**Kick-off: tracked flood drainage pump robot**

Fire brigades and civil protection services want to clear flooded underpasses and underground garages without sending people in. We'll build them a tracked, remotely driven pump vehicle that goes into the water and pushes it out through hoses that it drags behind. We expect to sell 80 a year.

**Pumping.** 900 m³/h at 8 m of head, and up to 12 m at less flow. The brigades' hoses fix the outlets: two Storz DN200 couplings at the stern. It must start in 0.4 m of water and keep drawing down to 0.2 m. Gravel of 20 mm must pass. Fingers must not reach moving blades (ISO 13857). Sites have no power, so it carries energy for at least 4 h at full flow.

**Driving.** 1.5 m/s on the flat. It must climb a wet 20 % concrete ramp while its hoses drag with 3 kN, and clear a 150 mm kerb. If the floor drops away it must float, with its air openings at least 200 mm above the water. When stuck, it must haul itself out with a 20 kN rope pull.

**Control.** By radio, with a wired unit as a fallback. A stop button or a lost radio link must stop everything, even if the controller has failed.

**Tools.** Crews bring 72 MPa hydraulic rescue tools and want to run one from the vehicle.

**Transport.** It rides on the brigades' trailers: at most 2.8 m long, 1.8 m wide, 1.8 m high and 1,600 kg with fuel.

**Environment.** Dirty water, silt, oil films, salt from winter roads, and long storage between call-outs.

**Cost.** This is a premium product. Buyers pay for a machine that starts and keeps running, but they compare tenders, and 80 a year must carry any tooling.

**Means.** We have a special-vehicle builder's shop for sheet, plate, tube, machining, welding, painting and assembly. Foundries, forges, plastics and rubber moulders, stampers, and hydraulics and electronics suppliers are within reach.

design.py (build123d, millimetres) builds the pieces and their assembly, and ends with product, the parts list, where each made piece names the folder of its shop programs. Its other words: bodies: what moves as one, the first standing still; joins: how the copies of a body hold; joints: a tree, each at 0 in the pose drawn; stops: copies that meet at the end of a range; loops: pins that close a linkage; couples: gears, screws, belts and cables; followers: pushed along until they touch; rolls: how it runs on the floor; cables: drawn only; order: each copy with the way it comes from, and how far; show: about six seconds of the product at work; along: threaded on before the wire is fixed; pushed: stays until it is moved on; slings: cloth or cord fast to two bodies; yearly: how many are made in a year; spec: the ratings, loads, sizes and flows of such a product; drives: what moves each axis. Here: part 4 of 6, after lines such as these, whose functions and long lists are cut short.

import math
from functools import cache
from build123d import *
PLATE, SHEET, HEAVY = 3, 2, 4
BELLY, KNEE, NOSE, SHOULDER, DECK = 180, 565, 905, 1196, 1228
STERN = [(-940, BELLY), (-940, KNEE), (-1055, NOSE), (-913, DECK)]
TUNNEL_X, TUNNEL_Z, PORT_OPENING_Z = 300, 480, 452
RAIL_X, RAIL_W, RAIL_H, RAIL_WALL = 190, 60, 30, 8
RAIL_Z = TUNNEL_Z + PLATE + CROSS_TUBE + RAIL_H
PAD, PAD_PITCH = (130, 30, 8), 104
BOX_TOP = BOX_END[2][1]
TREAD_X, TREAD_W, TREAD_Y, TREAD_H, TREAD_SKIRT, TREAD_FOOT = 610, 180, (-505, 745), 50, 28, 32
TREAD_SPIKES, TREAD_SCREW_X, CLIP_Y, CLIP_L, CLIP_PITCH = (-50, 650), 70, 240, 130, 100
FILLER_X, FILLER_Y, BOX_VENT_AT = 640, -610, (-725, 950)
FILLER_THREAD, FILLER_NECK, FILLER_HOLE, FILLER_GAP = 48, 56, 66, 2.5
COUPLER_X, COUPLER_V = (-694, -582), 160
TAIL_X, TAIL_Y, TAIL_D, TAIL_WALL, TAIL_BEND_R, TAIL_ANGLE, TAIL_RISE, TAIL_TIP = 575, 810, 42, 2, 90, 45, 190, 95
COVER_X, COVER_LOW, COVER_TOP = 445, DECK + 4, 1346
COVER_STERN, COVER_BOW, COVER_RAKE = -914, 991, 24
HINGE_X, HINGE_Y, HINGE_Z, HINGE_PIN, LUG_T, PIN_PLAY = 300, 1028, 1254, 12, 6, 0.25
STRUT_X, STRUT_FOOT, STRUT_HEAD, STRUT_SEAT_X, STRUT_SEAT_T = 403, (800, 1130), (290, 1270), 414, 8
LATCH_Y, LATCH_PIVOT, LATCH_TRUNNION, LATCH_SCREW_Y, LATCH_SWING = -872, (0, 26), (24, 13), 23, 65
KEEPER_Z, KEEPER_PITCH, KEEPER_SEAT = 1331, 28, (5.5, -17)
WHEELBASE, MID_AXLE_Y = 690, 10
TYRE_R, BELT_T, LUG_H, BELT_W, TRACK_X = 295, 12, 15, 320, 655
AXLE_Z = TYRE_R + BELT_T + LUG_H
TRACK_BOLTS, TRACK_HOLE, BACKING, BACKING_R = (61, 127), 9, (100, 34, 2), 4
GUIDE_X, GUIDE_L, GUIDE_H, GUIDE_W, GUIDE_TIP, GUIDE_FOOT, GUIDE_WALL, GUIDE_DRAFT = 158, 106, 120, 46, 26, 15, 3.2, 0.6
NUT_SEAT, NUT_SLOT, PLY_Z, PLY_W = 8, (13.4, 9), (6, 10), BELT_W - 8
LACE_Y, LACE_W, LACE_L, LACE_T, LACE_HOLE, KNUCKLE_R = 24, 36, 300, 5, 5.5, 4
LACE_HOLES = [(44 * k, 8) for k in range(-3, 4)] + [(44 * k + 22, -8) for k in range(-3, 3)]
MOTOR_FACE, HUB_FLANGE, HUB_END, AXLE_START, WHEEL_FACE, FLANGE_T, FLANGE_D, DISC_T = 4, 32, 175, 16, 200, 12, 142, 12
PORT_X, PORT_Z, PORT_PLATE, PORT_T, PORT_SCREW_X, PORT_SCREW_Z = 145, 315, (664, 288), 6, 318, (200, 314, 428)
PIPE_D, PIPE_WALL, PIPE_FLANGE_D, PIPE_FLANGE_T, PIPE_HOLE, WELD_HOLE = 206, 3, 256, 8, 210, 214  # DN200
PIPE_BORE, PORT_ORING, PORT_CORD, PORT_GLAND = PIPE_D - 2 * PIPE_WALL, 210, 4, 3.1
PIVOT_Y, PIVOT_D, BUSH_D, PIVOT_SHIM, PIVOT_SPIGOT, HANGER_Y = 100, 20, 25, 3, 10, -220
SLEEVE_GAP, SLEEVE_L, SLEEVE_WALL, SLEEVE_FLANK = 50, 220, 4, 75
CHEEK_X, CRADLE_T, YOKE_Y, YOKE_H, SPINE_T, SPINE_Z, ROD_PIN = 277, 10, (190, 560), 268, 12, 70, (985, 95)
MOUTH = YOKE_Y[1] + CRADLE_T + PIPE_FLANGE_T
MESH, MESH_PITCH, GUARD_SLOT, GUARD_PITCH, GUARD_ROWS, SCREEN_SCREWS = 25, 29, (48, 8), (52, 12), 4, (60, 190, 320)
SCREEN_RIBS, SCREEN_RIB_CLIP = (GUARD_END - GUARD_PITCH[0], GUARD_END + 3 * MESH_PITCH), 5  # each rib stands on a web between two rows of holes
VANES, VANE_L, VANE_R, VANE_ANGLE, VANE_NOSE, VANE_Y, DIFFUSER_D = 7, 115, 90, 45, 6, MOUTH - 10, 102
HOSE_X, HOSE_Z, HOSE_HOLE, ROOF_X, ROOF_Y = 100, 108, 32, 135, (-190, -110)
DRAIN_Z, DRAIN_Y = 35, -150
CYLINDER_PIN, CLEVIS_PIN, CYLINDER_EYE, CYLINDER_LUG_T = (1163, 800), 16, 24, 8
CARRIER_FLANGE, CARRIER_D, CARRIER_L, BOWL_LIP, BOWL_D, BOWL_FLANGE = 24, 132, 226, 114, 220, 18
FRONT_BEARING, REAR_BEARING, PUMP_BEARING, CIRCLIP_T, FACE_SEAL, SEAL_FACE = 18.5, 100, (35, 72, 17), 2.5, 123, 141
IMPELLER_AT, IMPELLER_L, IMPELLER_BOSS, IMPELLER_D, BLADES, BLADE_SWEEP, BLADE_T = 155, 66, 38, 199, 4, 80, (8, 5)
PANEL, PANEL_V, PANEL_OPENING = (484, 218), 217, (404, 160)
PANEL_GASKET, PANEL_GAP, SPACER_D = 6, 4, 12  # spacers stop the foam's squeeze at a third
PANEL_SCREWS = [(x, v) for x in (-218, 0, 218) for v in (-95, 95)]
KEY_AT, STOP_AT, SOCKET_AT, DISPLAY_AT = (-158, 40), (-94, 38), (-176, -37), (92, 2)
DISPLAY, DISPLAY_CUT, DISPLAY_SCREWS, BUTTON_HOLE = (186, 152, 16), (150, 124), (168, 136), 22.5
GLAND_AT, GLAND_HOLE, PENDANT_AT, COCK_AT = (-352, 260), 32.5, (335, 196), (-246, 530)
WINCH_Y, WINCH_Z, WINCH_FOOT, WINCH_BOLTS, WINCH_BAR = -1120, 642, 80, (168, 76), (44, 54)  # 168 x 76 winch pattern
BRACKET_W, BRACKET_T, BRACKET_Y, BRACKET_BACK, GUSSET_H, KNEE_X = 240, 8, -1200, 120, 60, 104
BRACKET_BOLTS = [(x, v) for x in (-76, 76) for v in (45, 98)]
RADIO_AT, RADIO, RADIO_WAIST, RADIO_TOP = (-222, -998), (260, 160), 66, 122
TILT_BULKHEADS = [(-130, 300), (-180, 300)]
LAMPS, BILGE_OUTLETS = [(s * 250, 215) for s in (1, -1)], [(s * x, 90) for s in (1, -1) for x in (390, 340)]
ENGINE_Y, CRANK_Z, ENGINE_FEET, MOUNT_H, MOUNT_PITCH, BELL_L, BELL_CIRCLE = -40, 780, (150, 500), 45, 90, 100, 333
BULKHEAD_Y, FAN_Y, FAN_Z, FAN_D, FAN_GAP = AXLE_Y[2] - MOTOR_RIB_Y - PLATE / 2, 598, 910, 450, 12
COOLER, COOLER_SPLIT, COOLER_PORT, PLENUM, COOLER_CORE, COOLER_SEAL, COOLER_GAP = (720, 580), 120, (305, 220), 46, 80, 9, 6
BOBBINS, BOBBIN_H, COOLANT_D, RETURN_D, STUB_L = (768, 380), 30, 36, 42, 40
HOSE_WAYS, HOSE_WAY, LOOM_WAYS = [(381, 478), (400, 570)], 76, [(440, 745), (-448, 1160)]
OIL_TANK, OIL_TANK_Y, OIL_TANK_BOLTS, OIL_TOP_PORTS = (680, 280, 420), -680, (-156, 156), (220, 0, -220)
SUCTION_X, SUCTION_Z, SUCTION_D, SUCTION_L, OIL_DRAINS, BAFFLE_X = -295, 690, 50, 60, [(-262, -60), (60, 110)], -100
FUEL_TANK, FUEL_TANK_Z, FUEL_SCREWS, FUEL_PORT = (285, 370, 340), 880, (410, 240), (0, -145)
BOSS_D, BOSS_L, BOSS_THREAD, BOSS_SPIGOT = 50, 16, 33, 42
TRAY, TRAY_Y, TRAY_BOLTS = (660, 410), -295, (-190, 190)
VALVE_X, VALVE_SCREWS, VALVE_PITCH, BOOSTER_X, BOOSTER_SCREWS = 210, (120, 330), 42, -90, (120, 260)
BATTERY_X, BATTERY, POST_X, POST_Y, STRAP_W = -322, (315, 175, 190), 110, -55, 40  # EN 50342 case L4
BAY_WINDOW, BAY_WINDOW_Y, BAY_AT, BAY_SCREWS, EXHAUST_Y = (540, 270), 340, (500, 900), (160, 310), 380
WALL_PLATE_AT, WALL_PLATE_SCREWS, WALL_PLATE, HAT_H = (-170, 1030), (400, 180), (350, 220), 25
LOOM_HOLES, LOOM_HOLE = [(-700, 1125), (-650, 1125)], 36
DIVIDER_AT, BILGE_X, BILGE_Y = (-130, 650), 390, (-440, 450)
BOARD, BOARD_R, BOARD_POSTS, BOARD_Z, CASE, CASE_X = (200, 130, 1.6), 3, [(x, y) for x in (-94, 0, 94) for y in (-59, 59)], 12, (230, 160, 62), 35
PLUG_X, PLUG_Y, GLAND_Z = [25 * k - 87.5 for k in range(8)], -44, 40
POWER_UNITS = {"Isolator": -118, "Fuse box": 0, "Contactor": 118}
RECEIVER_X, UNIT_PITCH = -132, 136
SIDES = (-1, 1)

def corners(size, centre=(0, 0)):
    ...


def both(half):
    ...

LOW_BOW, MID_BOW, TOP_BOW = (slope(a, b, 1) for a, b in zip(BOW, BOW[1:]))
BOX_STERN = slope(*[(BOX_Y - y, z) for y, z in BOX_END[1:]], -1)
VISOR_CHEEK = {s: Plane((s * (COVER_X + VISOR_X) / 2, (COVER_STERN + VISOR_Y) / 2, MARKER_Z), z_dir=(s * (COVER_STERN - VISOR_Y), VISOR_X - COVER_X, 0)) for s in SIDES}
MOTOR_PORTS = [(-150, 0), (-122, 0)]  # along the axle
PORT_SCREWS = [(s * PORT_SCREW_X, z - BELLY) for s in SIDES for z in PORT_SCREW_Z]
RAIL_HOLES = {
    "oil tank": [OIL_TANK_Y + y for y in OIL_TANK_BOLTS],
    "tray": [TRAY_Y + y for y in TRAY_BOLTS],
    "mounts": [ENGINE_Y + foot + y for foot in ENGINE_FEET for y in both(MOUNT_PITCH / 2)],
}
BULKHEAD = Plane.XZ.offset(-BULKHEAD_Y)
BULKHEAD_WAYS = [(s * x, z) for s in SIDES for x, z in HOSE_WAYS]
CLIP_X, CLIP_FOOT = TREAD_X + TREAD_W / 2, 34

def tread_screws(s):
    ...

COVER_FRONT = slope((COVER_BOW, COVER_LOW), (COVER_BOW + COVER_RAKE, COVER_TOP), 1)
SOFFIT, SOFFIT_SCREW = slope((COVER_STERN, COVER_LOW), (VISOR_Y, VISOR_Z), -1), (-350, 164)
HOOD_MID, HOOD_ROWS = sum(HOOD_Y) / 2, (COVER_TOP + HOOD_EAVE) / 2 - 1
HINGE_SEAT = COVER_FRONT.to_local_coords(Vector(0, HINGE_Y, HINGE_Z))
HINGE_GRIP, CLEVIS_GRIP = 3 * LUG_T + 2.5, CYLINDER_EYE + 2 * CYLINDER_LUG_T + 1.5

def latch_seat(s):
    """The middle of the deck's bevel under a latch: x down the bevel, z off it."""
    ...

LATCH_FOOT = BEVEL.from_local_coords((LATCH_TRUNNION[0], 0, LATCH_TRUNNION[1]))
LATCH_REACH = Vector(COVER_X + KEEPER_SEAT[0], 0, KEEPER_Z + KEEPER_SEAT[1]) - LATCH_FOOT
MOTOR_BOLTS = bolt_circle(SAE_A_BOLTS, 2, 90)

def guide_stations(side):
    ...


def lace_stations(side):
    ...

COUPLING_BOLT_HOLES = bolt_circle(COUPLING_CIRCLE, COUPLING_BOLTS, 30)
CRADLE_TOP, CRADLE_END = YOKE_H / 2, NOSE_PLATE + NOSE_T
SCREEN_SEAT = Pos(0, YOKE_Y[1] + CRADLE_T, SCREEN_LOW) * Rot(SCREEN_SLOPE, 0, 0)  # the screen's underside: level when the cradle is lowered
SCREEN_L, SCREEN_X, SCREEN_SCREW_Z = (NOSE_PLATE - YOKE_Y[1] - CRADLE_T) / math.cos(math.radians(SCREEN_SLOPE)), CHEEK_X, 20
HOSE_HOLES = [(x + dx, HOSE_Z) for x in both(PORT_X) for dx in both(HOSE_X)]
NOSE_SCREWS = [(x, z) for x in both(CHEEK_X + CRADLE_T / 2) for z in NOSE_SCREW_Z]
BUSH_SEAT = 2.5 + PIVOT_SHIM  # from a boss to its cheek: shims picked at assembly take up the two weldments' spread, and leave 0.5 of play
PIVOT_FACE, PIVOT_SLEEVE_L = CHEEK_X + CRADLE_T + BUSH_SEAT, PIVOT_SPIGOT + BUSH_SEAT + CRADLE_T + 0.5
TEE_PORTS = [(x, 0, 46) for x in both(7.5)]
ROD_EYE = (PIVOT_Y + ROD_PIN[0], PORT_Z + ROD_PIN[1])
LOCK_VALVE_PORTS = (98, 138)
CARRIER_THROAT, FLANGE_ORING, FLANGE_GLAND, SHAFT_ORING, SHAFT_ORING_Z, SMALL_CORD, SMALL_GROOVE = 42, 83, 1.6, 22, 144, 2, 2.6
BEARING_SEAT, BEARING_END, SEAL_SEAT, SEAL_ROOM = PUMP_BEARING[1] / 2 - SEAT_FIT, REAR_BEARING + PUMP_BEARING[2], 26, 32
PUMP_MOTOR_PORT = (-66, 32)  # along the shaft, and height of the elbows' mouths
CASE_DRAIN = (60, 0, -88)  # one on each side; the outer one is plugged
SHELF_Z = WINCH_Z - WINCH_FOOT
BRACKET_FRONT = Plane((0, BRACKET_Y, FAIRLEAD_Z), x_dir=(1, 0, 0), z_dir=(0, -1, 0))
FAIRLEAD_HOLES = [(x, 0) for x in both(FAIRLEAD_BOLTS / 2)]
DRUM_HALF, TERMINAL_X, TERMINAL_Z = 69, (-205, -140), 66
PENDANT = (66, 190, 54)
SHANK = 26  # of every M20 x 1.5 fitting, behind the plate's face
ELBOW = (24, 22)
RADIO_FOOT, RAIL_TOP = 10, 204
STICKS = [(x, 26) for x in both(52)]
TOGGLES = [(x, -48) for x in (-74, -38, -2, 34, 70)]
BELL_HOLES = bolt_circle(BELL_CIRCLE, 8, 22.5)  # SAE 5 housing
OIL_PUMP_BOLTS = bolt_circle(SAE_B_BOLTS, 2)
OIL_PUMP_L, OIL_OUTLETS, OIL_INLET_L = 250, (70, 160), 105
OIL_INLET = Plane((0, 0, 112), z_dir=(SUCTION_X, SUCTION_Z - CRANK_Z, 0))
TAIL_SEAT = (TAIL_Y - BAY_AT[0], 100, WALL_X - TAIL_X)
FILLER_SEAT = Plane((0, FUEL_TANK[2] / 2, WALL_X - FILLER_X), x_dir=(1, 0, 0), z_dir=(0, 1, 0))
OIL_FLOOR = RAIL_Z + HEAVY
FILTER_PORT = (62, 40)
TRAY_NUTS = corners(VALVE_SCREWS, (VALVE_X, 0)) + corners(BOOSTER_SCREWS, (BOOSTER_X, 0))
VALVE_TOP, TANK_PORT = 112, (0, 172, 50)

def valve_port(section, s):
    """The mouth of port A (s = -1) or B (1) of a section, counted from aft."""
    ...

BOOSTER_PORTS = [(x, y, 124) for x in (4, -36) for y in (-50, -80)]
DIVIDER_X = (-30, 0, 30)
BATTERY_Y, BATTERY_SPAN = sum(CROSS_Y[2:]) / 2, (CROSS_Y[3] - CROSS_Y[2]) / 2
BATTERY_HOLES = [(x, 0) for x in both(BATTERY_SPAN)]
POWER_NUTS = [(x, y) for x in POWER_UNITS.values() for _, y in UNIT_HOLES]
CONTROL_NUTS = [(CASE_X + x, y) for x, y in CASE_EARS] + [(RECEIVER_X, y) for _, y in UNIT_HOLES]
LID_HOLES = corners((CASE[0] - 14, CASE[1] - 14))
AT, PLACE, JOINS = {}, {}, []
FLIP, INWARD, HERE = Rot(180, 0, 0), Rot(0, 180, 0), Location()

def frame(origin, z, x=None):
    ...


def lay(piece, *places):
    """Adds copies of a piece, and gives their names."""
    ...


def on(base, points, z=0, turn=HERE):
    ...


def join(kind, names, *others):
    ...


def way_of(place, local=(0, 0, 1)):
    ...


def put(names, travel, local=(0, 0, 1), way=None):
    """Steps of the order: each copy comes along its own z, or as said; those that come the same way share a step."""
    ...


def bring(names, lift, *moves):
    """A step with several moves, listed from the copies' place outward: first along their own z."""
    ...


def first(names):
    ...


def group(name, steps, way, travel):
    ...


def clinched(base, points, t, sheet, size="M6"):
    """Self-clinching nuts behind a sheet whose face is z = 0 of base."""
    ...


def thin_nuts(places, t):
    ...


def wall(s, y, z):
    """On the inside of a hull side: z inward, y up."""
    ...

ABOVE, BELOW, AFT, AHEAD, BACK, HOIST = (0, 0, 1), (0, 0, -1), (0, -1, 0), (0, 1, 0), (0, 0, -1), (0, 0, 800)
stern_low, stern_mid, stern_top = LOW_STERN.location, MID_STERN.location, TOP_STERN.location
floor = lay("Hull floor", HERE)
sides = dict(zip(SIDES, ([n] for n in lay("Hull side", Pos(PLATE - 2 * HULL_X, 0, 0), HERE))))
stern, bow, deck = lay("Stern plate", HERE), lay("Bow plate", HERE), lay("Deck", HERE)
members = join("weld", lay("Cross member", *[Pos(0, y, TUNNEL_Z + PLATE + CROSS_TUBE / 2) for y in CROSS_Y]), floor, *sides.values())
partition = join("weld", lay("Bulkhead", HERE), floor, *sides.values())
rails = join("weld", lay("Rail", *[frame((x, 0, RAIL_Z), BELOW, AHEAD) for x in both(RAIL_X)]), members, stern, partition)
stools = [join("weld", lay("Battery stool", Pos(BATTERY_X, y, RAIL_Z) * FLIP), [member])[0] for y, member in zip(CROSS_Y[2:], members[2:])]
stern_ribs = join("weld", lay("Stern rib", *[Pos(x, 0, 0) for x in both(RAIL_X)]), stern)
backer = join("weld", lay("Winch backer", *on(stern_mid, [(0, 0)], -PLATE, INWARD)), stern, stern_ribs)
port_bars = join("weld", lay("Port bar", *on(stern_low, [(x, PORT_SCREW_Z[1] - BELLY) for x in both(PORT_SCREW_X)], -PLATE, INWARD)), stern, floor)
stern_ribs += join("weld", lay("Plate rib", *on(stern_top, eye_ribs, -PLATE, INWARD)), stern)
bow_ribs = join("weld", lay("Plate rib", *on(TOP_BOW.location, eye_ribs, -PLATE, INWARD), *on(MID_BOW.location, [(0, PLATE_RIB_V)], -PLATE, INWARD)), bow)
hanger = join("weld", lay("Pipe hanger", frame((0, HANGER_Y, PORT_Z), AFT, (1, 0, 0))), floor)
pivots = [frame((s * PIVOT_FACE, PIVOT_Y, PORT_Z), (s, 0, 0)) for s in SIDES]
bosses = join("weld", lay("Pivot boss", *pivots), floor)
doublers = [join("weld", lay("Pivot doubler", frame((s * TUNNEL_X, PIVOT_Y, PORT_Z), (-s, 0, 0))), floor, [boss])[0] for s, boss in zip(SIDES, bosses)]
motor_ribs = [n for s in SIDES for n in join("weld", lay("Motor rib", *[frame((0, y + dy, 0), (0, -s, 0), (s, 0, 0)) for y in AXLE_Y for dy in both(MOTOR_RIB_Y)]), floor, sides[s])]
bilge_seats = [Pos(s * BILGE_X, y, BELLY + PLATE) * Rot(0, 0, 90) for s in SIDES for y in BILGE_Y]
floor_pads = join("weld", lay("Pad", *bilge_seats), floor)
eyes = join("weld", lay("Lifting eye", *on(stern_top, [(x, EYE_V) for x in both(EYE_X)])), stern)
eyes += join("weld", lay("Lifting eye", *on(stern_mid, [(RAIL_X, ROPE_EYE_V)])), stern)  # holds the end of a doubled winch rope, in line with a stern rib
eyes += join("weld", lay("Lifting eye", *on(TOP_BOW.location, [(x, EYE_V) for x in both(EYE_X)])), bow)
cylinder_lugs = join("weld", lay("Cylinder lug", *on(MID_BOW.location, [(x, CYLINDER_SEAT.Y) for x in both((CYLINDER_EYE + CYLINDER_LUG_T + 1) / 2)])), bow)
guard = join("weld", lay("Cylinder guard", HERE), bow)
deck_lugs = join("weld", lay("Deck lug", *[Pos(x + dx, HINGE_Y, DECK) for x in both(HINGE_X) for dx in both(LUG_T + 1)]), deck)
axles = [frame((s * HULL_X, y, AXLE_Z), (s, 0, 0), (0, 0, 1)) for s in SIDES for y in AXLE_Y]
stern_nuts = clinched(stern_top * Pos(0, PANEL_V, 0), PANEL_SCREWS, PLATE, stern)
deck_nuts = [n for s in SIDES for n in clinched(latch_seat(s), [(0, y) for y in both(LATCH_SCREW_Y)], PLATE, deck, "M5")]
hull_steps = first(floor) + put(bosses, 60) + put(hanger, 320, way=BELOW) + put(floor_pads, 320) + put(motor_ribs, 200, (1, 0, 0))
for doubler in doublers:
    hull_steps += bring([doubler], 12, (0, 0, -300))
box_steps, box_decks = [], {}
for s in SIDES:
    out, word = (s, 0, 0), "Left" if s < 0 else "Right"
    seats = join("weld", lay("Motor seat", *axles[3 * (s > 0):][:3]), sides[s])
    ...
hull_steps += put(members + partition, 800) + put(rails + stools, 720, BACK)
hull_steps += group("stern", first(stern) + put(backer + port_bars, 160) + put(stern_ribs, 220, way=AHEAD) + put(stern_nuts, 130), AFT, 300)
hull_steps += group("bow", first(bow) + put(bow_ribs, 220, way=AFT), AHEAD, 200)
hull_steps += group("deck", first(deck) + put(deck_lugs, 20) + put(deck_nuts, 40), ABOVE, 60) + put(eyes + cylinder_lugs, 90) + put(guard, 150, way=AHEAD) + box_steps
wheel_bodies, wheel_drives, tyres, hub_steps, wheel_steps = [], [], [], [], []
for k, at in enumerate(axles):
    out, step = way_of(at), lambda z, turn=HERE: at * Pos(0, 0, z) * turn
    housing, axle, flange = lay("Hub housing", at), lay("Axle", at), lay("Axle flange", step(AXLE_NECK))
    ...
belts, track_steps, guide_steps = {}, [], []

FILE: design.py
for s in SIDES:
    at, word, out = Pos(s * TRACK_X, MID_AXLE_Y, AXLE_Z), "Left" if s < 0 else "Right", (s, 0, 0)
    carcass = lay(f"{word} track carcass", at)
    belts[s] = join("overmould", lay(f"{word} track belt", at), carcass)
    laces, rows = [at * station for station in lace_stations(s)], {}
    for e in SIDES:
        edges = [at * station * Rot(0, 0, 90 - 90 * e) for station in guide_stations(s)]
        guides, plates = lay("Track guide", *[p * Pos(GUIDE_X, 0, 0) * INWARD for p in edges]), lay("Backing plate", *[p * Pos(sum(TRACK_BOLTS) / 2, 0, BELT_T) for p in edges])
        inner_nuts, outer_nuts = (lay("Nut M8", *[p * Pos(x, 0, -NUT_SEAT) * FLIP for p in edges]) for x in TRACK_BOLTS)
        screws = lay("Track screw", *[p * Pos(x, 0, BELT_T + BACKING[2]) for p in edges for x in TRACK_BOLTS])
        rows[e] = group(f"guides {s} {e}", first(guides) + put(inner_nuts, 25, (-1, 0, 0)) + put(outer_nuts, 45, (1, 0, 0)), (e, 0, 0), 120) + put(plates, 130, (1, 0, 0)) + put(screws, 50)
    strips, leaves = lay("Lacing strip", *laces), lay("Lacing leaf", *[p * Pos(0, 0, BELT_T) for p in laces])
    pin = lay("Lacing pin", laces[0] * Pos(0, -LACE_Y, BELT_T + KNUCKLE_R))
    lace_screws = lay("Button screw M5x14", *[q for p in laces for q in on(p, LACE_HOLES, BELT_T + SHEET)])
    steps = first(carcass) + put(belts[s], 330, way=out) + put(strips, 330, way=out) + rows[-s] + put(leaves + pin, 40, way=way_of(PLACE[pin[0]])) + put(lace_screws, 40)
    track_steps += group(f"{word} track", steps, out, 360)
    guide_steps += rows[s]

# ---- Cradle and pumps
pivot = Pos(0, PIVOT_Y, PORT_Z)


def pump_line(s, y):
    return pivot * frame((s * PORT_X, y, 0), AHEAD, (1, 0, 0))


cheeks = lay("Cradle cheek", *[pivot * frame((x, 0, 0), (1, 0, 0), AHEAD) for x in (-CHEEK_X - CRADLE_T, CHEEK_X)])
rear_yoke, front_yoke = (lay(n, pivot * frame((0, y + CRADLE_T, 0), AFT, (1, 0, 0))) for n, y in zip(("Rear yoke", "Front yoke"), YOKE_Y))
spine, nose, box_roof = lay("Cradle spine", pivot), lay("Intake plate", pivot * frame((0, CRADLE_END, 0), AFT, (1, 0, 0))), lay("Intake roof", pivot * Pos(0, 0, CRADLE_TOP))
join("weld", rear_yoke + front_yoke, cheeks, spine)
join("weld", box_roof, cheeks, front_yoke, spine)
bushes = [join("press", lay("Pivot bush", at * Pos(0, 0, -BUSH_SEAT)), [cheek])[0] for at, cheek in zip(pivots, cheeks)]
hose_bushes = [n for plate, more in ((rear_yoke, [(0, DRAIN_Z)]), (front_yoke, [])) for n in join("press", lay("Hose bush", *on(PLACE[plate[0]], HOSE_HOLES + more)), plate)]
tee_seat = pivot * frame((0, YOKE_Y[1] + CRADLE_T, DRAIN_Z), AHEAD, (1, 0, 0))
tee, tee_nut = lay("Drain tee", tee_seat), thin_nuts([tee_seat], CRADLE_T)
cradle_steps = first(spine) + put(rear_yoke + front_yoke, 220, way=BELOW) + put(cheeks[:1], 30, BACK) + put(cheeks[1:], 30) + put(box_roof + bushes + hose_bushes, 30) + put(tee + tee_nut, 40)
cradle_body, impeller_bodies, pump_drives, casings = cheeks + rear_yoke + front_yoke + spine + nose + box_roof + bushes + hose_bushes + tee + tee_nut, [], [], {}
for s in SIDES:
    vanes_at = pump_line(s, VANE_Y) * FLIP
    casings[s] = casing = lay("Pump casing", pump_line(s, SLEEVE_GAP))
    mouth = join("weld", lay("Mouth flange", pump_line(s, MOUTH - PIPE_FLANGE_T)), casing)
    diffuser = lay("Diffuser hub", vanes_at)
    cap = join("weld", lay("Diffuser cap", vanes_at * Pos(0, 0, VANE_L)), diffuser)
    vanes = join("weld", lay("Diffuser vane", *[vanes_at * Rot(0, 0, 360 * k / VANES) for k in range(VANES)]), diffuser, casing)
    guide = group(f"diffuser {s}", first(diffuser) + put(cap, 20) + put(vanes, 40, (1, 0, 0)), AHEAD, 240)
    cradle_steps += group(f"casing {s}", first(casing) + guide + put(mouth, 30), AHEAD, 1050)
    cradle_body += casing + mouth + diffuser + cap + vanes

for s in SIDES:
    at = pump_line(s, MOUTH + CARRIER_L) * FLIP
    step = lambda z: at * Pos(0, 0, z)
    carrier, shaft, circlip = lay("Bearing carrier", at), lay("Pump shaft", at), lay("Circlip", step(FRONT_BEARING - CIRCLIP_T))
    inners = join("press", lay("Front bearing inner", step(FRONT_BEARING)) + lay("Rear bearing inner", step(REAR_BEARING)), shaft)
    outers = join("press", lay("Front bearing outer", step(FRONT_BEARING)) + lay("Rear bearing outer", step(REAR_BEARING)), carrier)
    sleeve, key, impeller = lay("Seal sleeve", step(BEARING_END)), lay("Impeller key", at), lay("Impeller", step(IMPELLER_AT))
    seat = lay("Seal seat", at) + join("press", lay("Seal cup", at), carrier)
    ring = join("press", lay("Seal ring", at), sleeve)  # it grips by a rubber bellows that is drawn as part of it, with its spring
    shaft_ring, flange_ring = lay("Shaft O-ring", step(SHAFT_ORING_Z)), lay("Flange O-ring", step(FLANGE_GLAND - SMALL_CORD / 2))
    bowl_ring = lay("Port O-ring", step(CARRIER_L - PORT_GLAND + PORT_CORD / 2))
    washer, nut = lay("Washer M20", step(IMPELLER_AT + IMPELLER_BOSS)), lay("Lock nut M20", step(IMPELLER_AT + IMPELLER_BOSS + 3))
    motor, spindle = lay("Pump motor", at), join("press", lay("Pump motor shaft", at), shaft)  # a keyed push fit, H7/k6
    motor_screws = lay("Cap screw M12x35", *on(at, MOTOR_BOLTS, -14, FLIP))
    bowl_screws = lay("Cap screw M8x35", *on(at, COUPLING_BOLT_HOLES, CARRIER_L + PIPE_FLANGE_T + CRADLE_T))
    rotor = first(shaft) + put([inners[0], outers[0]], 40, BACK) + put([inners[1], outers[1]], 140)
    cartridge = first(carrier) + group(f"pump shaft {s}", rotor, AHEAD, 240) + put(circlip, 30, BACK) + [{"put": shaft_ring, "in_place": "opened"}] + put(flange_ring, 20, BACK)
    cartridge += put(sleeve, 150) + put(seat + ring, 130) + [{"put": key, "path": [[8, 0, 0], [0, -90, 0]]}] + put(impeller, 100) + put(washer, 40) + put(nut + bowl_ring, 40) + put(motor + spindle, 70, BACK) + put(motor_screws, 130)
    cradle_steps += [{"group": f"pump {s}", "steps": cartridge}, {"put": [f"@pump {s}"], "path": [[0, 5, 0], [0, 0, -300]]}]
    cradle_steps += bring(bowl_screws[:3], 45, (0, 0, 200)) + bring(bowl_screws[3:], 45, (0, 0, -200))
    cradle_body += carrier + circlip + outers + seat + flange_ring + bowl_ring + motor + motor_screws + bowl_screws
    impeller_bodies.append(shaft + shaft_ring + inners + sleeve + key + impeller + ring + washer + nut + spindle)
    pump_drives.append(motor + spindle)
screen_at = pivot * SCREEN_SEAT
screen = lay("Intake screen", screen_at)
screen_ribs = join("weld", lay("Screen rib", *[screen_at * frame((0, y, 0), AFT, (1, 0, 0)) for y in SCREEN_RIBS]), screen)
lips = [screen_at * frame((s * SCREEN_X, y, SCREEN_SCREW_Z), (s, 0, 0)) for s in SIDES for y in SCREEN_SCREWS]
screen_nuts, screen_screws = [n for at in lips for n in clinched(at, [(0, 0)], PLATE, screen)], lay("Button screw M6x20", *[at * Pos(0, 0, CRADLE_T) for at in lips])
nose_screws = lay("Button screw M6x20", *on(PLACE[nose[0]], NOSE_SCREWS, 0, FLIP))
cradle_steps += put(nose, 100, BACK) + put(nose_screws, 110) + group("screen", first(screen) + put(screen_ribs, 40, (0, 1, 0)) + put(screen_nuts, 20), BELOW, 120) + put(screen_screws, 30)
cradle_body += nose_screws + screen + screen_ribs + screen_nuts + screen_screws

roof_seats = [frame((s * ROOF_X, y, TUNNEL_Z), BELOW, (-s * e, 0, 0)) for s in SIDES for e, y in zip(SIDES, ROOF_Y)] + [frame((0, DRAIN_Y, TUNNEL_Z), BELOW, AHEAD)]
bow_seats = on(MID_BOW.location, TILT_BULKHEADS)
wet_elbows = [at * Pos(0, 0, 10) for at in roof_seats]
dry_elbows = [frame(at.position + Vector(0, 0, SHANK - 12), ABOVE, (at.position.X, 0, 0) if at.position.X else AFT) for at in roof_seats]
bow_elbows = [at * Pos(0, 0, 10) * Rot(0, 0, -90) for at in bow_seats]
pump_steps = put(lay("Bulkhead union", *roof_seats), 340) + put(lay("Bulkhead union", *bow_seats), 160)
pump_steps += put(thin_nuts(roof_seats, PLATE), 800) + bring(thin_nuts(bow_seats, PLATE), 30, (0, -250, 0), HOIST)
pump_steps += put(lay("Hose elbow", *dry_elbows), 800)
pump_steps += put(lay("Hose elbow", *wet_elbows, *bow_elbows), 320)


def pinned(piece, clip, centre, grip, clip_t, s=1):
    """A headed pin along x and its E-clip, with their steps."""
    at = frame((centre[0] + s * (grip - 0.5) / 2, *centre[1:]), (s, 0, 0), (0, -1, 0))
    pin, clip = lay(piece, at), lay(clip, at * Pos(0, 0, -grip - clip_t - 0.02))
    return pin + clip, put(pin, grip + 12) + put(clip, 30, (-1, 0, 0))


cylinder_way = (0, ROD_EYE[0] - CYLINDER_PIN[0], ROD_EYE[1] - CYLINDER_PIN[1])
barrel, ram = (lay(n, frame((0, *CYLINDER_PIN), cylinder_way, (1, 0, 0))) for n in ("Cylinder barrel", "Cylinder rod"))
_, top_steps = pinned("Clevis pin", "E-clip 12", (0, *CYLINDER_PIN), CLEVIS_GRIP, 1.3)
rod_pin, rod_steps = pinned("Clevis pin", "E-clip 12", (0, *ROD_EYE), CLEVIS_GRIP, 1.3)
pump_steps += put(barrel + ram, 380) + top_steps
pump_steps += group("cradle", cradle_steps, BELOW, 330)
pins = [at * Pos(0, 0, PIVOT_SPIGOT) * FLIP for at in pivots]
pump_steps += put(lay("Pivot shims", *[at * FLIP for at in pivots]), 200, way=BELOW) + put(lay("Pivot sleeve", *pins), 40)
pump_steps += put(lay("Washer M12", *[at * Pos(0, 0, PIVOT_SLEEVE_L) for at in pins]), 30) + put(lay("Hex screw M12x50", *[at * Pos(0, 0, PIVOT_SLEEVE_L + 2.5) for at in pins]), 65)
pump_steps += rod_steps

# ---- Discharge pipes and hose ports
surround, sleeves, outlet_steps = lay("Port surround", stern_low), [], []
for s in SIDES:
    at = stern_low * Pos(s * PORT_X, PORT_Z - BELLY, 0)
    face = at * Pos(0, 0, PORT_T + PIPE_FLANGE_T)
    tube = lay("Discharge pipe", at * Pos(0, 0, PORT_T) * FLIP)
    flange = join("weld", lay("Port flange", at * Pos(0, 0, PORT_T)), tube)
    coupling = [n for piece in ("Coupling shank", "Coupling head", "Coupling seal") for n in lay(piece, face)] + lay("Coupling catch", face * Rot(0, 0, -120 * (s > 0)))
    ring = lay("Port O-ring", face * Pos(0, 0, PORT_GLAND - PORT_CORD / 2))
    sleeve, bands = lay("Pump sleeve", pump_line(s, 0)), lay("Shell clamp", *[pump_line(s, 0) * Rot(0, 90 - 90 * e, 0) * Pos(0, 0, SLEEVE_L / 2) for e in SIDES])
    join("clamp", bands[:1], sleeve, tube)
    join("clamp", bands[1:], sleeve, casings[s])
    outlet_steps += group(f"pipe {s}", first(tube) + put(flange, 60), AFT, 1050) + group(f"coupling {s}", first(coupling) + put(ring, 20, BACK), AFT, 60)
    outlet_steps += put(lay("Cap screw M8x30", *on(at, COUPLING_BOLT_HOLES, 0, FLIP)), 1000)
    pump_steps += [{"group": f"sleeve {s}", "steps": first(sleeve) + put(bands, 60)}, {"put": [f"@sleeve {s}"], "path": [[0, -72, 0], [0, 0, -300]]}]
    sleeves += sleeve
    cradle_body += bands[1:]
pump_steps += group("outlets", first(surround) + outlet_steps, AFT, 1100) + put(lay("Button screw M8x20", *on(stern_low, PORT_SCREWS, PORT_T)), 130)

# ---- Fittings in the plates
tool_seats = on(BOX_STERN.location, [(x, COUPLER_V) for x in COUPLER_X])
cock_seat = stern_low * Pos(COCK_AT[0], COCK_AT[1] - BELLY, 0)
lamp_seats, outlet_seats = on(TOP_BOW.location, LAMPS), on(TOP_BOW.location, BILGE_OUTLETS)
antenna_seat, vent_seat, gland_seat = Pos(TAIL_X, TAIL_Y, BOX_TOP), Pos(*BOX_VENT_AT, BOX_TOP), stern_top * Pos(*GLAND_AT, 0)
fitting_steps = put(lay("Tool nipple", tool_seats[0]) + lay("Tool coupler", tool_seats[1]) + lay("Antenna", antenna_seat), 200) + bring(thin_nuts(tool_seats, SHEET), 30, (0, 220, -180), (700, 0, 0), HOIST)
fitting_steps += put(lay("Box vent", vent_seat), 60)
for s, seat in zip(SIDES, (vent_seat, antenna_seat)):
    fitting_steps += bring(thin_nuts([seat], SHEET), 280, (0, -500, 0), (-s * 500, 0, 0), HOIST)
fitting_steps += put(lay("Drain cock", cock_seat) + lay("Cock handle", cock_seat), 160) + put(lay("Bilge outlet", *outlet_seats), 100)
for at in lamp_seats:
    fitting_steps += put(lay("Work lamp", at) + lay("Lamp lens", at), 100)
fitting_steps += bring(thin_nuts([cock_seat], PLATE), 150, HOIST) + bring(thin_nuts(lamp_seats + outlet_seats, PLATE), 250, HOIST)
fitting_steps += put(lay("Winch gland", gland_seat), 100) + bring(lay("Gland nut", gland_seat * Pos(0, 0, -PLATE) * FLIP), 160, HOIST)
fitting_steps += bring(join("snap", lay("Grommet", *[wall(-1, y, z) for y, z in LOOM_HOLES]), sides[-1]), 120, HOIST)
fitting_steps += bring(join("snap", lay("Grommet", *on(BULKHEAD.location, LOOM_WAYS)) + lay("Hose grommet", *on(BULKHEAD.location, BULKHEAD_WAYS)), partition), 40)

# ---- Bilge pumps, side boxes and walls
pad_holes = [(x, 0) for x in both(PAD_PITCH / 2)]
bilge_pumps = lay("Bilge pump", *[at * Pos(0, 0, PAD[2]) for at in bilge_seats])
bay_steps = put(bilge_pumps, 1100) + put(lay("Cap screw M6x12", *[q for at in bilge_seats for q in on(at, pad_holes, PAD[2] + 6)]), 1100)
dividers, fuel_ports, grille_steps = {}, {}, []
for s in SIDES:
    at, inward = wall(s, FILLER_Y, FUEL_TANK_Z), (-s, 0, 0)
    shell, flange = lay("Fuel tank shell", at), lay("Fuel tank flange", at)
    ends = lay("Fuel tank end", *[at * frame((e * FUEL_TANK[1] / 2, 0, 0), (-e, 0, 0), (0, e, 0)) for e in SIDES])
    fuel_ports[s] = at * Pos(*FUEL_PORT, PLATE + BOSS_L)
    neck = join("weld", lay("Filler boss", at * FILLER_SEAT.location), shell) + join("weld", lay("Tank boss", at * Pos(*FUEL_PORT, PLATE)), flange)
    join("weld", ends + flange, shell)
    join("weld", ends, flange)
    tank = first(shell) + put(ends, 30, BACK) + put(flange, 30) + put(neck, 30) + put(lay("Fuel sender", fuel_ports[s]), 40)
    bay_steps += group(f"fuel tank {s}", tank, inward, 400) + put(lay("Hex screw M6x12", *on(at, corners(FUEL_SCREWS), PLATE)), 60)
    at = Pos(s * FILLER_X, FILLER_Y, BOX_TOP)
    bay_steps += put(join("snap", lay("Filler grommet", at), box_decks[s]), 40) + put(lay("Fuel filler", at * Pos(0, 0, FILLER_GAP)), 220)
    dividers[s] = wall(s, *DIVIDER_AT) * Pos(0, 0, PAD[2])
    bay_steps += put(lay("Flow divider", dividers[s]), 90) + put(lay("Cap screw M6x12", *on(dividers[s], pad_holes, 6)), 90)
    at = Pos(s * TREAD_X, 0, BOX_TOP)
    grille = lay("Deck grille", at)
    clip = join("weld", lay("Grille clip", Pos(s * CLIP_X, CLIP_Y, BOX_TOP) * Rot(0, 0, 90 - 90 * s)), grille)
    grille_steps += group(f"grille {s}", first(grille) + put(clip, 40, (1, 0, 0)), ABOVE, 200) + put(lay("Hex screw M6x10", *on(Pos(0, 0, BOX_TOP), tread_screws(s), SHEET)), 200)
silencer_at = wall(-1, *BAY_AT)
silencer = lay("Silencer", silencer_at)
bay_steps += [{"put": silencer, "path": [[0, -255, 0], [400, 0, 0]]}] + put(lay("Hex screw M6x12", *on(silencer_at, corners(BAY_SCREWS), HEAVY)), 60)
tail = join("clamp", lay("Tail pipe", silencer_at * Pos(*TAIL_SEAT) * Rot(-90, 0, 0) * Rot(0, 0, -90)), silencer)
grille_steps += put(tail, 260)

power_at, control_at = (wall(s, *WALL_PLATE_AT) for s in SIDES)
power_face, control_face = (at * Pos(0, 0, HAT_H) for at in (power_at, control_at))
plate = lay("Power plate", power_at)
steps = first(plate) + put(clinched(power_face, POWER_NUTS, SHEET, plate), 40) + put([n for piece, x in POWER_UNITS.items() for n in lay(piece, power_face * Pos(x, 0, 0))], 30)
bay_steps += group("power plate", steps + put(lay("Cap screw M6x12", *on(power_face, POWER_NUTS, 6)), 90), (1, 0, 0), 120)
plate, case_at = lay("Control plate", control_at), control_face * Pos(CASE_X, 0, 0)
box = first(lay("Control box", case_at)) + put(lay("Cable gland", *on(case_at, [(x, -CASE[1] / 2) for x in PLUG_X], GLAND_Z, Rot(90, 0, 0))), 30)
box += put(lay("Valve board", case_at * Pos(0, 0, BOARD_Z)), 70) + put(lay("Cap screw M3x8", *on(case_at, BOARD_POSTS, BOARD_Z + BOARD[2])), 70)
box += put(lay("Control box lid", case_at * Pos(0, 0, CASE[2])), 20) + put(lay("Cap screw M4x12", *on(case_at, LID_HOLES, CASE[2] + HEAVY)), 30)
steps = first(plate) + put(clinched(control_face, CONTROL_NUTS, SHEET, plate), 40) + group("control box", box, (-1, 0, 0), 30) + put(lay("Receiver", control_face * Pos(RECEIVER_X, 0, 0)), 80)
bay_steps += group("control plate", steps + put(lay("Cap screw M6x12", *on(control_face, CONTROL_NUTS, 6)), 90), (-1, 0, 0), 120)
bay_steps += put(lay("Hex screw M6x10", *[q for at in (power_at, control_at) for q in on(at, corners(WALL_PLATE_SCREWS), SHEET)]), 120)


# ---- Oil tank, valves, engine, coolers and battery, lowered through the hatch
def rail_screws(name, t):
    return put(lay("Hex screw M8x12", *[Pos(x, y, RAIL_Z + t) for x in both(RAIL_X) for y in RAIL_HOLES[name]]), 750)


oil_at = Pos(0, OIL_TANK_Y, OIL_FLOOR)
base, shell = lay("Oil tank base", oil_at * Pos(0, 0, -HEAVY)), lay("Oil tank shell", oil_at)
back, front = (lay(n, oil_at * frame((0, e * OIL_TANK[1] / 2, 0), (0, -e, 0), (e, 0, 0))) for e, n in zip(SIDES, ("Oil tank back", "Oil tank front")))
join("weld", back + front, shell, base)
join("weld", shell, base)
top_ports = on(oil_at, [(x, 0) for x in OIL_TOP_PORTS], OIL_TANK[2])
suction_at = frame((SUCTION_X, OIL_TANK_Y + OIL_TANK[1] / 2 - SHEET, SUCTION_Z), AHEAD)
drain_ports = [oil_at * frame((*point, -HEAVY), BELOW, way) for point, way in zip(OIL_DRAINS, (AFT, AHEAD))]
baffle = join("weld", lay("Oil tank baffle", oil_at * frame((BAFFLE_X, 0, 0), (1, 0, 0), AHEAD)), back, front)
tank_bosses = join("weld", lay("Tank boss", *top_ports), shell) + join("weld", lay("Suction stub", suction_at), front) + join("weld", lay("Tank boss", *drain_ports), base)
filter_at, sensor_at, breather_at, drain_at, leak_at = (at * Pos(0, 0, BOSS_L) for at in top_ports + drain_ports)
filter_at *= Rot(0, 0, 90)
fittings = lay("Return filter", filter_at) + lay("Oil sensor", sensor_at) + lay("Breather", breather_at) + lay("Drain elbow", drain_at, leak_at)
steps = first(shell) + put(back + front, 30, BACK) + put(baffle, 280, way=BELOW) + put(base, 30, BACK) + put(tank_bosses, 30) + put(fittings, 330)
oil_steps = group("oil tank", steps, ABOVE, 760) + rail_screws("oil tank", HEAVY)

tray_at = Pos(0, TRAY_Y, RAIL_Z + HEAVY)
valve_at, booster_at = (tray_at * Pos(x, 0, 0) for x in (VALVE_X, BOOSTER_X))
tray = lay("Valve tray", tray_at * Pos(0, 0, -HEAVY))
steps = first(tray) + put(clinched(tray_at, TRAY_NUTS, HEAVY, tray), 20) + put(lay("Valve bank", valve_at) + lay("Tool booster", booster_at), 30) + put(lay("Cap screw M6x16", *on(tray_at, TRAY_NUTS, 8)), 140)
bay_steps += group("valve tray", steps, ABOVE, 760) + rail_screws("tray", HEAVY) + oil_steps

engine_at = Pos(0, ENGINE_Y, CRANK_Z)
feet = [(x, ENGINE_Y + y) for x in both(RAIL_X) for y in ENGINE_FEET]
bell_at = engine_at * frame((0, 0, 0), AFT, (1, 0, 0))
oil_pump_at = bell_at * Pos(0, 0, BELL_L)
engine = [n for piece in ("Engine", "Exhaust manifold", "Starter", "Alternator", "Air cleaner", "Engine governor") for n in lay(piece, engine_at)] + lay("Engine fan", frame((0, ENGINE_Y + FAN_Y, FAN_Z), AHEAD))
coupling, oil_pump = lay("Drive coupling", bell_at), lay("Oil pump", oil_pump_at)
join("press", coupling, engine[:1], oil_pump)  # its hubs are keyed and clamped on the two shafts
steps = first(engine) + put(coupling, 60) + put(lay("Bell housing", bell_at), 100) + put(lay("Cap screw M10x30", *on(bell_at, BELL_HOLES, 12)), 130)
steps += put(oil_pump, 90) + bring(lay("Cap screw M12x35", *on(oil_pump_at, OIL_PUMP_BOLTS, 14)), 40, HOIST)
bay_steps += put(lay("Engine mount", *on(HERE, feet, RAIL_Z)), 750) + rail_screws("mounts", HEAVY) + group("power unit", steps, ABOVE, 760)
for s, pair in zip(SIDES, (feet[:2], feet[2:])):
    bay_steps += bring(lay("Hex screw M10x25", *on(HERE, pair, RAIL_Z + MOUNT_H + 10)), 40, (s * 150, 0, 0), HOIST)
cooler_seat, cooler_at = frame((0, BULKHEAD_Y + PLATE, FAN_Z), AHEAD, (-1, 0, 0)), Pos(0, BULKHEAD_Y + PLATE + COOLER_GAP, FAN_Z)
bobbins = on(cooler_seat, corners(BOBBINS))
bay_steps += bring(join("glue", lay("Cooler seal", cooler_seat), partition) + lay("Cooler mount", *bobbins), 45, HOIST) + bring(lay("Lock nut M8", *[at * Pos(0, 0, -PLATE) * FLIP for at in bobbins]), 30, HOIST)
bay_steps += [{"put": lay("Radiator", cooler_at) + lay("Oil cooler", cooler_at), "path": [[0, 80, 0], list(HOIST)]}] + bring(lay("Hex screw M8x16", *[at * Pos(0, 0, BOBBIN_H + 6) for at in bobbins]), 30, HOIST)
battery_at, battery_way = Pos(BATTERY_X, BATTERY_Y, RAIL_Z + PLATE) * Rot(0, 0, 90), [(25, -150, 0), HOIST]
for piece, z in (("Battery tray", -PLATE), ("Battery", 0), ("Battery strap", 0)):
    bay_steps += bring(lay(piece, battery_at * Pos(0, 0, z)), 215, *battery_way)
bay_steps += put(lay("Hex screw M8x16", *on(battery_at, BATTERY_HOLES, SHEET)), 750)
post_fuse_at = battery_at * Pos(-POST_X, POST_Y, BATTERY[2])
bay_steps += put(join("clamp", lay("Battery fuse", post_fuse_at), ["Battery-1"]), 550)

# ---- Control panel and pendant
gasket_at = stern_top * Pos(0, PANEL_V, 0)
panel_at = gasket_at * Pos(0, 0, PANEL_GAP + PLATE)
key_at, stop_at, socket_at, display_at = on(panel_at, [KEY_AT, STOP_AT, SOCKET_AT, DISPLAY_AT])
steps = first(lay("Control panel", panel_at * Pos(0, 0, -PLATE))) + put(lay("Key switch", key_at * Rot(0, 0, 30)) + lay("Pendant socket", socket_at), 80)
steps += put(lay("Stop switch", stop_at) + lay("Stop button", stop_at), 110) + put(lay("Panel nut", *[at * Pos(0, 0, -PLATE) * FLIP for at in (key_at, stop_at, socket_at)]), 70)
steps += put(lay("Display", display_at) + lay("Display gasket", display_at) + lay("Display glass", display_at), 100) + put(lay("Button screw M4x10", *on(display_at, corners(DISPLAY_SCREWS), -PLATE, FLIP)), 70)
stern_steps = put(lay("Panel gasket", gasket_at), 120) + put(lay("Panel spacer", *on(gasket_at, PANEL_SCREWS)), 120)
stern_steps += group("panel", steps, way_of(panel_at), 160) + put(lay("Washer M6", *on(panel_at, PANEL_SCREWS)), 120) + put(lay("Button screw M6x20", *on(panel_at, PANEL_SCREWS, 1.6)), 120)
pendant_at = stern_top * Pos(*PENDANT_AT, 0)
boot_at = pendant_at * Pos(0, -PENDANT[1] / 2, PENDANT[2] / 2) * Rot(90, 0, 0)
pendant = lay("Pendant", pendant_at) + join("magnet", lay("Pendant magnet", pendant_at), stern) + lay("Pendant boot", boot_at) + lay("Pendant button", *on(pendant_at, [(0, 29 * k - 44) for k in range(5)], PENDANT[2]))
pendant += lay("Pendant button", pendant_at * Pos(0, 20 - PENDANT[1] / 2, PENDANT[2] + 4)) + lay("Pendant screw", pendant_at * frame((-PENDANT[0] / 2, 14 - PENDANT[1] / 2, 14), (-1, 0, 0)))
pendant += lay("Pendant stop", pendant_at * Pos(0, PENDANT[1] / 2, PENDANT[2] / 2) * Rot(-90, 0, 0))
cap_at = stern_top * Pos(SOCKET_AT[0] - 10, PANEL_V - PANEL[1] / 2 - 22, 0)
stern_steps += put(pendant, 120, way=way_of(pendant_at)) + put(lay("Pendant plug", socket_at), 120) + put(lay("Socket cap", cap_at), 120)

# ---- Winch
winch_at = Pos(0, WINCH_Y, WINCH_Z)
bracket = lay("Winch bracket", HERE)
gussets = join("weld", lay("Winch gusset", *[Pos(x, STERN[0][0], SHELF_Z - BRACKET_T) for x in both(BRACKET_W / 2 - 10)]), bracket)
knees = join("weld", lay("Winch knee", *[Pos(x, 0, 0) for x in both(KNEE_X)]), bracket)
winch, drum = lay("Winch", winch_at), lay("Winch drum", winch_at) + lay("Winch rope", winch_at)
tie_bars = lay("Winch tie bar", *[winch_at * Pos(0, y, WINCH_BAR[1]) for y in both(WINCH_BAR[0])])
boots_at = [winch_at * Pos(x, 0, 53) * Rot(0, 0, -35) for x in TERMINAL_X]
winch_unit = winch + drum + tie_bars + lay("Winch gearbox", winch_at) + lay("Red terminal boot", boots_at[0]) + lay("Yellow terminal boot", boots_at[1])
hook_at = winch_at * Pos(24, -WINCH_BAR[0], WINCH_BAR[1])
winch_unit += lay("Winch hook", hook_at)
fairlead_at = BRACKET_FRONT.location
stern_steps += group("winch bracket", first(bracket) + put(gussets, 30, BACK) + [{"put": knees, "path": [[0, -60, 20], [0, 0, 150]]}], AFT, 320)
for piece, z in (("Washer M10", BRACKET_T), ("Hex screw M10x25", BRACKET_T + 2)):
    stern_steps += bring(lay(piece, *on(stern_mid, BRACKET_BOLTS, z)), 40, (0, -150, 150), (0, -200, 0))
stern_steps += put(lay("Fairlead", fairlead_at), 60) + put(lay("Hex screw M8x25", *on(fairlead_at, FAIRLEAD_HOLES, 4)), 80) + put(lay("Lock nut M8", *on(fairlead_at, FAIRLEAD_HOLES, -BRACKET_T, FLIP)), 30)
stern_steps += [{"put": winch_unit, "path": [[0, 0, 100], [0, -300, 0]]}] + put(lay("Hex screw M8x25", *on(Pos(0, WINCH_Y, SHELF_Z - BRACKET_T), corners(WINCH_BOLTS), 0, FLIP)), 400)

# ---- Cover, struts, latches and transmitter
buffers = join("glue", lay("Cover buffer", *[Pos(x, (COVER_BOW + COVER_STERN) / 2, DECK) for x in both(COVER_X - 5)]), deck)
cover = lay("Cover skirt", HERE)
soffit, roof = join("weld", lay("Visor soffit", HERE), cover), lay("Hood roof", HERE)
hood_sides, hood_ends = (join("weld", lay(n, HERE, Pos(0, 2 * HOOD_MID, 0) * Rot(0, 0, 180)), cover, roof) for n in ("Hood side", "Hood end"))
hood = join("weld", hood_sides, hood_ends) + hood_ends + roof
cover_lugs = join("weld", lay("Cover lug", *on(COVER_FRONT.location, [(x, HINGE_SEAT.Y) for x in both(HINGE_X)])), cover)
cover_brackets = join("weld", lay("Cover strut bracket", *[Pos(x, STRUT_HEAD[0], COVER_TOP - SHEET) * FLIP for x in both(STRUT_SEAT_X + STRUT_SEAT_T / 2)]), cover)
cover_knees = join("weld", lay("Cover knee", *[Pos(x, 0, 0) for x in both(HINGE_X)]), cover)
cover_baffle = join("weld", lay("Cover baffle", HERE), cover, roof)
soffit_nut, soffit_screw = clinched(SOFFIT.location, [SOFFIT_SCREW], SHEET, soffit, "M5"), lay("Button screw M5x8", *on(SOFFIT.location, [SOFFIT_SCREW]))
marker_seats = [VISOR_CHEEK[s].location for s in SIDES]
markers, marker_nuts = lay("Marker lamp", *marker_seats), thin_nuts(marker_seats, SHEET)
keeper_seats = [Pos(0, LATCH_Y, KEEPER_Z) * Rot(0, 0, 90 - 90 * s) * Pos(COVER_X, 0, 0) for s in SIDES]
keepers = lay("Latch keeper", *keeper_seats)
keeper_holes = [at * frame((0, y, 0), (1, 0, 0)) for at in keeper_seats for y in both(KEEPER_PITCH / 2)]
keeper_screws, keeper_nuts = lay("Button screw M4x10", *[at * Pos(0, 0, 2) for at in keeper_holes]), lay("Lock nut M4", *[at * Pos(0, 0, -SHEET) * FLIP for at in keeper_holes])
foot_seats, head_seats = ([frame((s * STRUT_SEAT_X, *end), (-s, 0, 0), BELOW) for s in SIDES] for end in (STRUT_FOOT, STRUT_HEAD))
foot_studs, head_studs = lay("Strut stud", *foot_seats), lay("Strut stud", *head_seats)
foot_clips, head_clips = (lay("E-clip 6", *[at * Pos(0, 0, 16.22) for at in seats]) for seats in (foot_seats, head_seats))
strut_way = (0, STRUT_HEAD[0] - STRUT_FOOT[0], STRUT_HEAD[1] - STRUT_FOOT[1])
strut_rods, strut_tubes = (lay(n, *[frame((x, *STRUT_FOOT), strut_way, (1, 0, 0)) for x in both(STRUT_X)]) for n in ("Strut rod", "Strut tube"))
steps = first(cover) + put(cover_brackets, 130) + put(cover_knees, 160, way=AFT) + put(cover_lugs, 40) + put(cover_baffle, 280, way=BELOW)
steps += group("soffit", first(soffit) + put(soffit_nut, 20) + put(soffit_screw, 20), BELOW, 80) + put(hood_sides, 30) + put(hood_ends, 130) + put(roof, 30) + put(markers, 40)
for nut in marker_nuts:
    steps += bring([nut], 30, (0, 300, -30), (0, 0, -200))
steps += put(keepers, 20, (1, 0, 0)) + put(keeper_screws, 30) + put(keeper_nuts, 20) + put(head_studs, 30)
cover_steps = put(buffers, 140) + put(foot_studs, 30) + group("cover", steps, ABOVE, 200)
cover_body = cover + soffit + soffit_nut + soffit_screw + hood + cover_lugs + cover_brackets + cover_knees + cover_baffle + markers + marker_nuts + keepers + keeper_screws + keeper_nuts + head_studs + head_clips
latches, raised = {}, {name: [0, 0, 400] for name in cover_body if name not in head_clips}  # the cover is held up while its struts go on
for k, s in enumerate(SIDES):
    cover_steps += [{"put": [strut_rods[k], strut_tubes[k]], "path": [[-s * 15, 0, 0], [0, 0, 220], [s * 400, 0, 0]], "aside": raised}]
for k, s in enumerate(SIDES):
    cover_steps += pinned("Hinge pin", "E-clip 9", (s * HINGE_X, HINGE_Y, HINGE_Z), HINGE_GRIP, 1.1, s)[1]
    loop_at = Pos(0, LATCH_Y, 0) * Rot(0, 0, 90 - 90 * s) * frame(LATCH_FOOT, LATCH_REACH, Vector(AHEAD).cross(LATCH_REACH))
    latches[s] = lay("Latch base", latch_seat(s)), lay("Latch lever", latch_seat(s)) + lay("Latch grip", latch_seat(s)), lay("Latch loop", loop_at)
    cover_steps += [{"put": sum(latches[s], []), "path": [[0, 0, 8], [s * 200, 0, 0]]}] + put(lay("Button screw M5x8", *on(latch_seat(s), [(0, y) for y in both(LATCH_SCREW_Y)], 2)), 160)
cover_steps += put(foot_clips + head_clips, 20, (-1, 0, 0))

radio_at = Pos(*RADIO_AT, COVER_TOP)
radio = [n for piece in ("Transmitter base", "Transmitter top", "Transmitter guard") for n in lay(piece, radio_at)] + lay("Radio module", radio_at * Pos(0, 0, RADIO_FOOT + 4))
radio += lay("Joystick", *on(radio_at, STICKS, RADIO_TOP)) + lay("Stick gimbal", *on(radio_at, STICKS, RADIO_TOP - 4)) + lay("Toggle", *on(radio_at, TOGGLES, RADIO_TOP))
radio += lay("Transmitter button", *[radio_at * frame((5 - RADIO[0] / 2, 28 * k - 42, RADIO_WAIST + 31), (-1, 0, 0)) for k in range(4)])
radio += lay("Transmitter stop", radio_at * frame((11 - RADIO[0] / 2, 0, 38), (-1, 0, 0)))

# ---- What sits on the leads that hang down the stern
TIE_RUNS = [(Vector(-272, -1068, 940), Vector(-272, -1080, 876)), (Vector(-256, -1060, 790), Vector(-262, -1065, 748))]

tags = lay("Cable tie", *[frame((a + b) / 2, b - a, Vector(AHEAD).cross(a - b)) for a, b in TIE_RUNS])
sleeve_at = frame((335, -1039, 640), (0, -1, 20))
tags += lay("Lead sleeve", sleeve_at)

ORDER = hull_steps + hub_steps + pump_steps + fitting_steps + bay_steps + grille_steps + stern_steps + [{"put": tags, "in_place": "threaded"}] + track_steps + wheel_steps + guide_steps + cover_steps + put(radio, 220, way=ABOVE)


# ================================================================ Hoses and cables
# The hoses' end fittings and clips, and the P-clips and ties that hold hoses and looms in the hull, aren't drawn
CABLES = []
HOSE, RED_LEAD, STEEL_BRAID = "black rubber", "#b01818 plastic", "stainless steel"


def mouth_of(place, point=(0, 0, 0), way=(0, 0, 1), lead=0):
    """Where a line leaves a port, and its first corner, lead further on."""
    start = (place * Pos(*point)).position
    return [start, start + Vector(way_of(place, way)) * lead][: 1 + (lead > 0)]


def stations(body, corners, radius):
    """Points and directions along straight legs, with a bend at each corner that has the given radius, or less where the legs are too short."""
    corners = [Vector(c) for c in corners]
    legs = [b - a for a, b in zip(corners, corners[1:])]
    turns = [0] + [math.tan(math.radians(a.get_angle(b)) / 2) for a, b in zip(legs, legs[1:])] + [0]
    marks = [(corners[0], legs[0])]
    for k in range(1, len(legs)):
        if turns[k] < 1e-6:
            marks.append((corners[k], legs[k]))
            continue
        r = min(radius, legs[k - 1].length / (turns[k - 1] + turns[k]), legs[k].length / (turns[k] + turns[k + 1]))
        a, b, reach = legs[k - 1].normalized(), legs[k].normalized(), r * turns[k]
        marks += [(corners[k] - a * reach, a), (corners[k] + (b - a).normalized() * (math.hypot(r, reach) - r), a + b), (corners[k] + b * reach, b)]
    marks.append((corners[-1], legs[-1]))
    kept = [m for m, following in zip(marks, marks[1:]) if (m[0] - following[0]).length > 0.5] + marks[-1:]
    return [[body, [round(v, 2) for v in p], [round(v, 4) for v in way.normalized()]] for p, way in kept]


def line(d, start, *corners, end, finish=HOSE, radius=0, body="hull"):
    """A hose or cable from one port to another."""
    CABLES.append({"d": d, "finish": finish, "through": stations(body, [*start, *corners, *end[::-1]], radius or 3.6 * d)})


def valve(section, port, top):
    """The hose that rises from a valve's port to a height."""
    return mouth_of(valve_at, valve_port(section, port), lead=top - valve_at.position.Z - VALVE_TOP)


def elbow(place, lead=0):
    return mouth_of(place, (ELBOW[0], 0, ELBOW[1]), (1, 0, 0), lead)


def shank(seat, lead):
    return mouth_of(seat, (0, 0, -SHANK), BACK, lead)


# ---- Oil: tank, tandem pump, valve bank, cooler and filter
#   Each pump section feeds its own open-centre gallery (left track, left pump, tilt; right track, right pump, booster). With no coil on, the oil runs
#   through to the tank at about 6 bar: 5 N m at the starter, 1.2 kW at full speed. Reliefs: 210 bar; track ports 175; tilt 50.
#   Pumping takes 2 x 56 L/min at 190 bar (175 across each motor): 43 kW at the flywheel, and 3 kW for fan and alternator, of the engine's 48.
#   The DN32 return runs at 2.3 m/s. The suction hose's wide bend lets the engine move on its mounts.
INLET, RELIEFS, BOOST, TILT, PUMPS, TRACKS = 0, 1, 2, 3, {-1: 4, 1: 5}, {-1: 6, 1: 7}  # sections of the valve bank
cooler_ports = {(s, e): mouth_of(cooler_at, (s * COOLER_PORT[0], -STUB_L, e * COOLER_PORT[1]))[0] for s in SIDES for e in SIDES}
line(SUCTION_D + 12, mouth_of(suction_at, (0, 0, SUCTION_L)), (SUCTION_X, (oil_pump_at * OIL_INLET.location).position.Y, SUCTION_Z), end=mouth_of(oil_pump_at * OIL_INLET.location, (0, 0, OIL_INLET_L)))
for z, port, top in zip(OIL_OUTLETS, SIDES, (1000, 955)):
    line(22, mouth_of(oil_pump_at, (0, 88, z), AHEAD, top - CRANK_Z - 88), end=valve(INLET, port, top))
line(RETURN_D, mouth_of(valve_at, TANK_PORT, AHEAD, 70), (COOLER_PORT[0], 80, cooler_ports[1, -1].Z), end=[cooler_ports[1, -1]])
line(RETURN_D, [cooler_ports[1, 1]], (COOLER_PORT[0], -330, cooler_ports[1, 1].Z), end=mouth_of(filter_at, (FILTER_PORT[0], 0, FILTER_PORT[1]), (1, 0, 0), 90))
line(12, mouth_of(drain_at, (28, 0, 17), (1, 0, 0), 40), end=shank(cock_seat, 40))

# ---- Wheel motors and their brakes, through a flow divider on each side
for s, tops in zip(SIDES, ((915, 942), (808, 780))):
    for k, (x, lane, bends) in enumerate(((s * 30, 450, [-500]), (0, 444, []), (-s * 30, 470, [480]))):
        for (along, _), z in zip(MOTOR_PORTS, (48, 20)):
            start = mouth_of(dividers[s], (x, -48, z), AFT, DIVIDER_AT[1] - 48 - lane)
            port = mouth_of(axles[3 * (s > 0) + k], (62, 0, MOTOR_FACE + along), (1, 0, 0), lane - AXLE_Z - 62)
            line(16, start, *[(start[0].X, y, lane) for y in bends], end=port)
    for port, top in zip(SIDES, tops):
        detour = [(40, -168, top)] if s == port == -1 else []
        line(16, valve(TRACKS[s], port, top), *detour, end=mouth_of(dividers[s], (-22 * port * s, 48, 46), AHEAD, top - DIVIDER_AT[1] - 48))
    pilots = [[(466, -215, 738), (466, -215, 472), (466, -580, 472)], [(466, 80, 752), (466, 80, 510)], [(466, 30, 738), (466, 30, 472), (466, 400, 472), (440, 500, 498), (386, 610, 498)]]
    for k, (x, via) in enumerate(zip(DIVIDER_X, pilots)):
        port = mouth_of(axles[3 * (s > 0) + k], (64, 0, MOTOR_FACE - 80), (1, 0, 0), via[-1][2] - AXLE_Z - 64)
        line(8, mouth_of(dividers[s], (-s * x, 48, 18), AHEAD, via[0][2] - DIVIDER_AT[1] - 48), *[(s * u, y, z) for u, y, z in via], end=port)

# ---- Water pumps' motors: down to the tunnel's roof, then in a free bend to the cradle and along it
for s, tops in zip(SIDES, ((865, 890), (780, 752))):
    for k, (e, top) in enumerate(zip(SIDES, tops)):
        detour = [(-30, -262 + 12 * k, top)] if s < 0 else []
        line(20, valve(PUMPS[s], e, top), *detour, (s * 362, ROOF_Y[k], top), end=elbow(dry_elbows[2 * (s > 0) + k], 362 - ROOF_X - ELBOW[0]))
        port = mouth_of(PLACE[pump_drives[s > 0][0]], (-s * e * HOSE_X, *PUMP_MOTOR_PORT[::-1]), AHEAD, HOSE_Z - PUMP_MOTOR_PORT[1])
        line(20, [(port[0].X, PIVOT_Y + YOKE_Y[0], PORT_Z + HOSE_Z)], end=port, body="cradle")
        CABLES[-1]["through"].insert(0, stations("hull", elbow(wet_elbows[2 * (s > 0) + k], 1), 0)[0])

# ---- Their case drains: joined on the cradle, and straight to the tank
for s, port in zip(SIDES, TEE_PORTS):
    line(10, mouth_of(PLACE[pump_drives[s > 0][0]], (-s * CASE_DRAIN[0], *CASE_DRAIN[1:]), (-s, 0, 0), 74), end=mouth_of(tee_seat, port, lead=120), body="cradle")
line(12, [(0, PIVOT_Y + YOKE_Y[0], PORT_Z + DRAIN_Z)], end=shank(tee_seat, 0), body="cradle")
CABLES[-1]["through"].insert(0, stations("hull", elbow(wet_elbows[-1], 1), 0)[0])
line(12, elbow(dry_elbows[-1], 20), (0, -245, 548), (30, -330, 548), end=mouth_of(leak_at, (28, 0, 17), (1, 0, 0), 80))

# ---- Tilt cylinder, booster and tool couplers (the hoses between these two are rated for 72 MPa)
for k, port in enumerate(SIDES):
    top = 866 - 22 * k
    line(12, valve(TILT, port, top), (276, -250, top), (276, -60, top), (380, 60, top - 110), *[(LOOM_WAYS[0][0], y, LOOM_WAYS[0][1] - 6.5 * port) for y in (520, 840 + 20 * k)], end=shank(bow_seats[k], 130 - 30 * k))
    start, goal = elbow(bow_elbows[k], 1), mouth_of(PLACE[barrel[0]], (64, 0, LOCK_VALVE_PORTS[k]), (1, 0, 0), 1)
    CABLES.append({"d": 12, "finish": HOSE, "through": [stations("hull", start, 0)[0], stations("cylinder swing", goal[::-1], 0)[1]]})
    line(12, valve(BOOST, port, 1030), end=mouth_of(booster_at, BOOSTER_PORTS[1 - k], lead=1030 - booster_at.position.Z - BOOSTER_PORTS[k][2]))
    y, z = LOOM_HOLES[k]
    start = mouth_of(booster_at, BOOSTER_PORTS[3 - k], lead=z - booster_at.position.Z - BOOSTER_PORTS[k][2])
    line(10, start, (-380 - 20 * k, y + 110, z), (-380 - 20 * k, y, z), (-520 - 170 * k, y, z), end=shank(tool_seats[1 - k], 45))
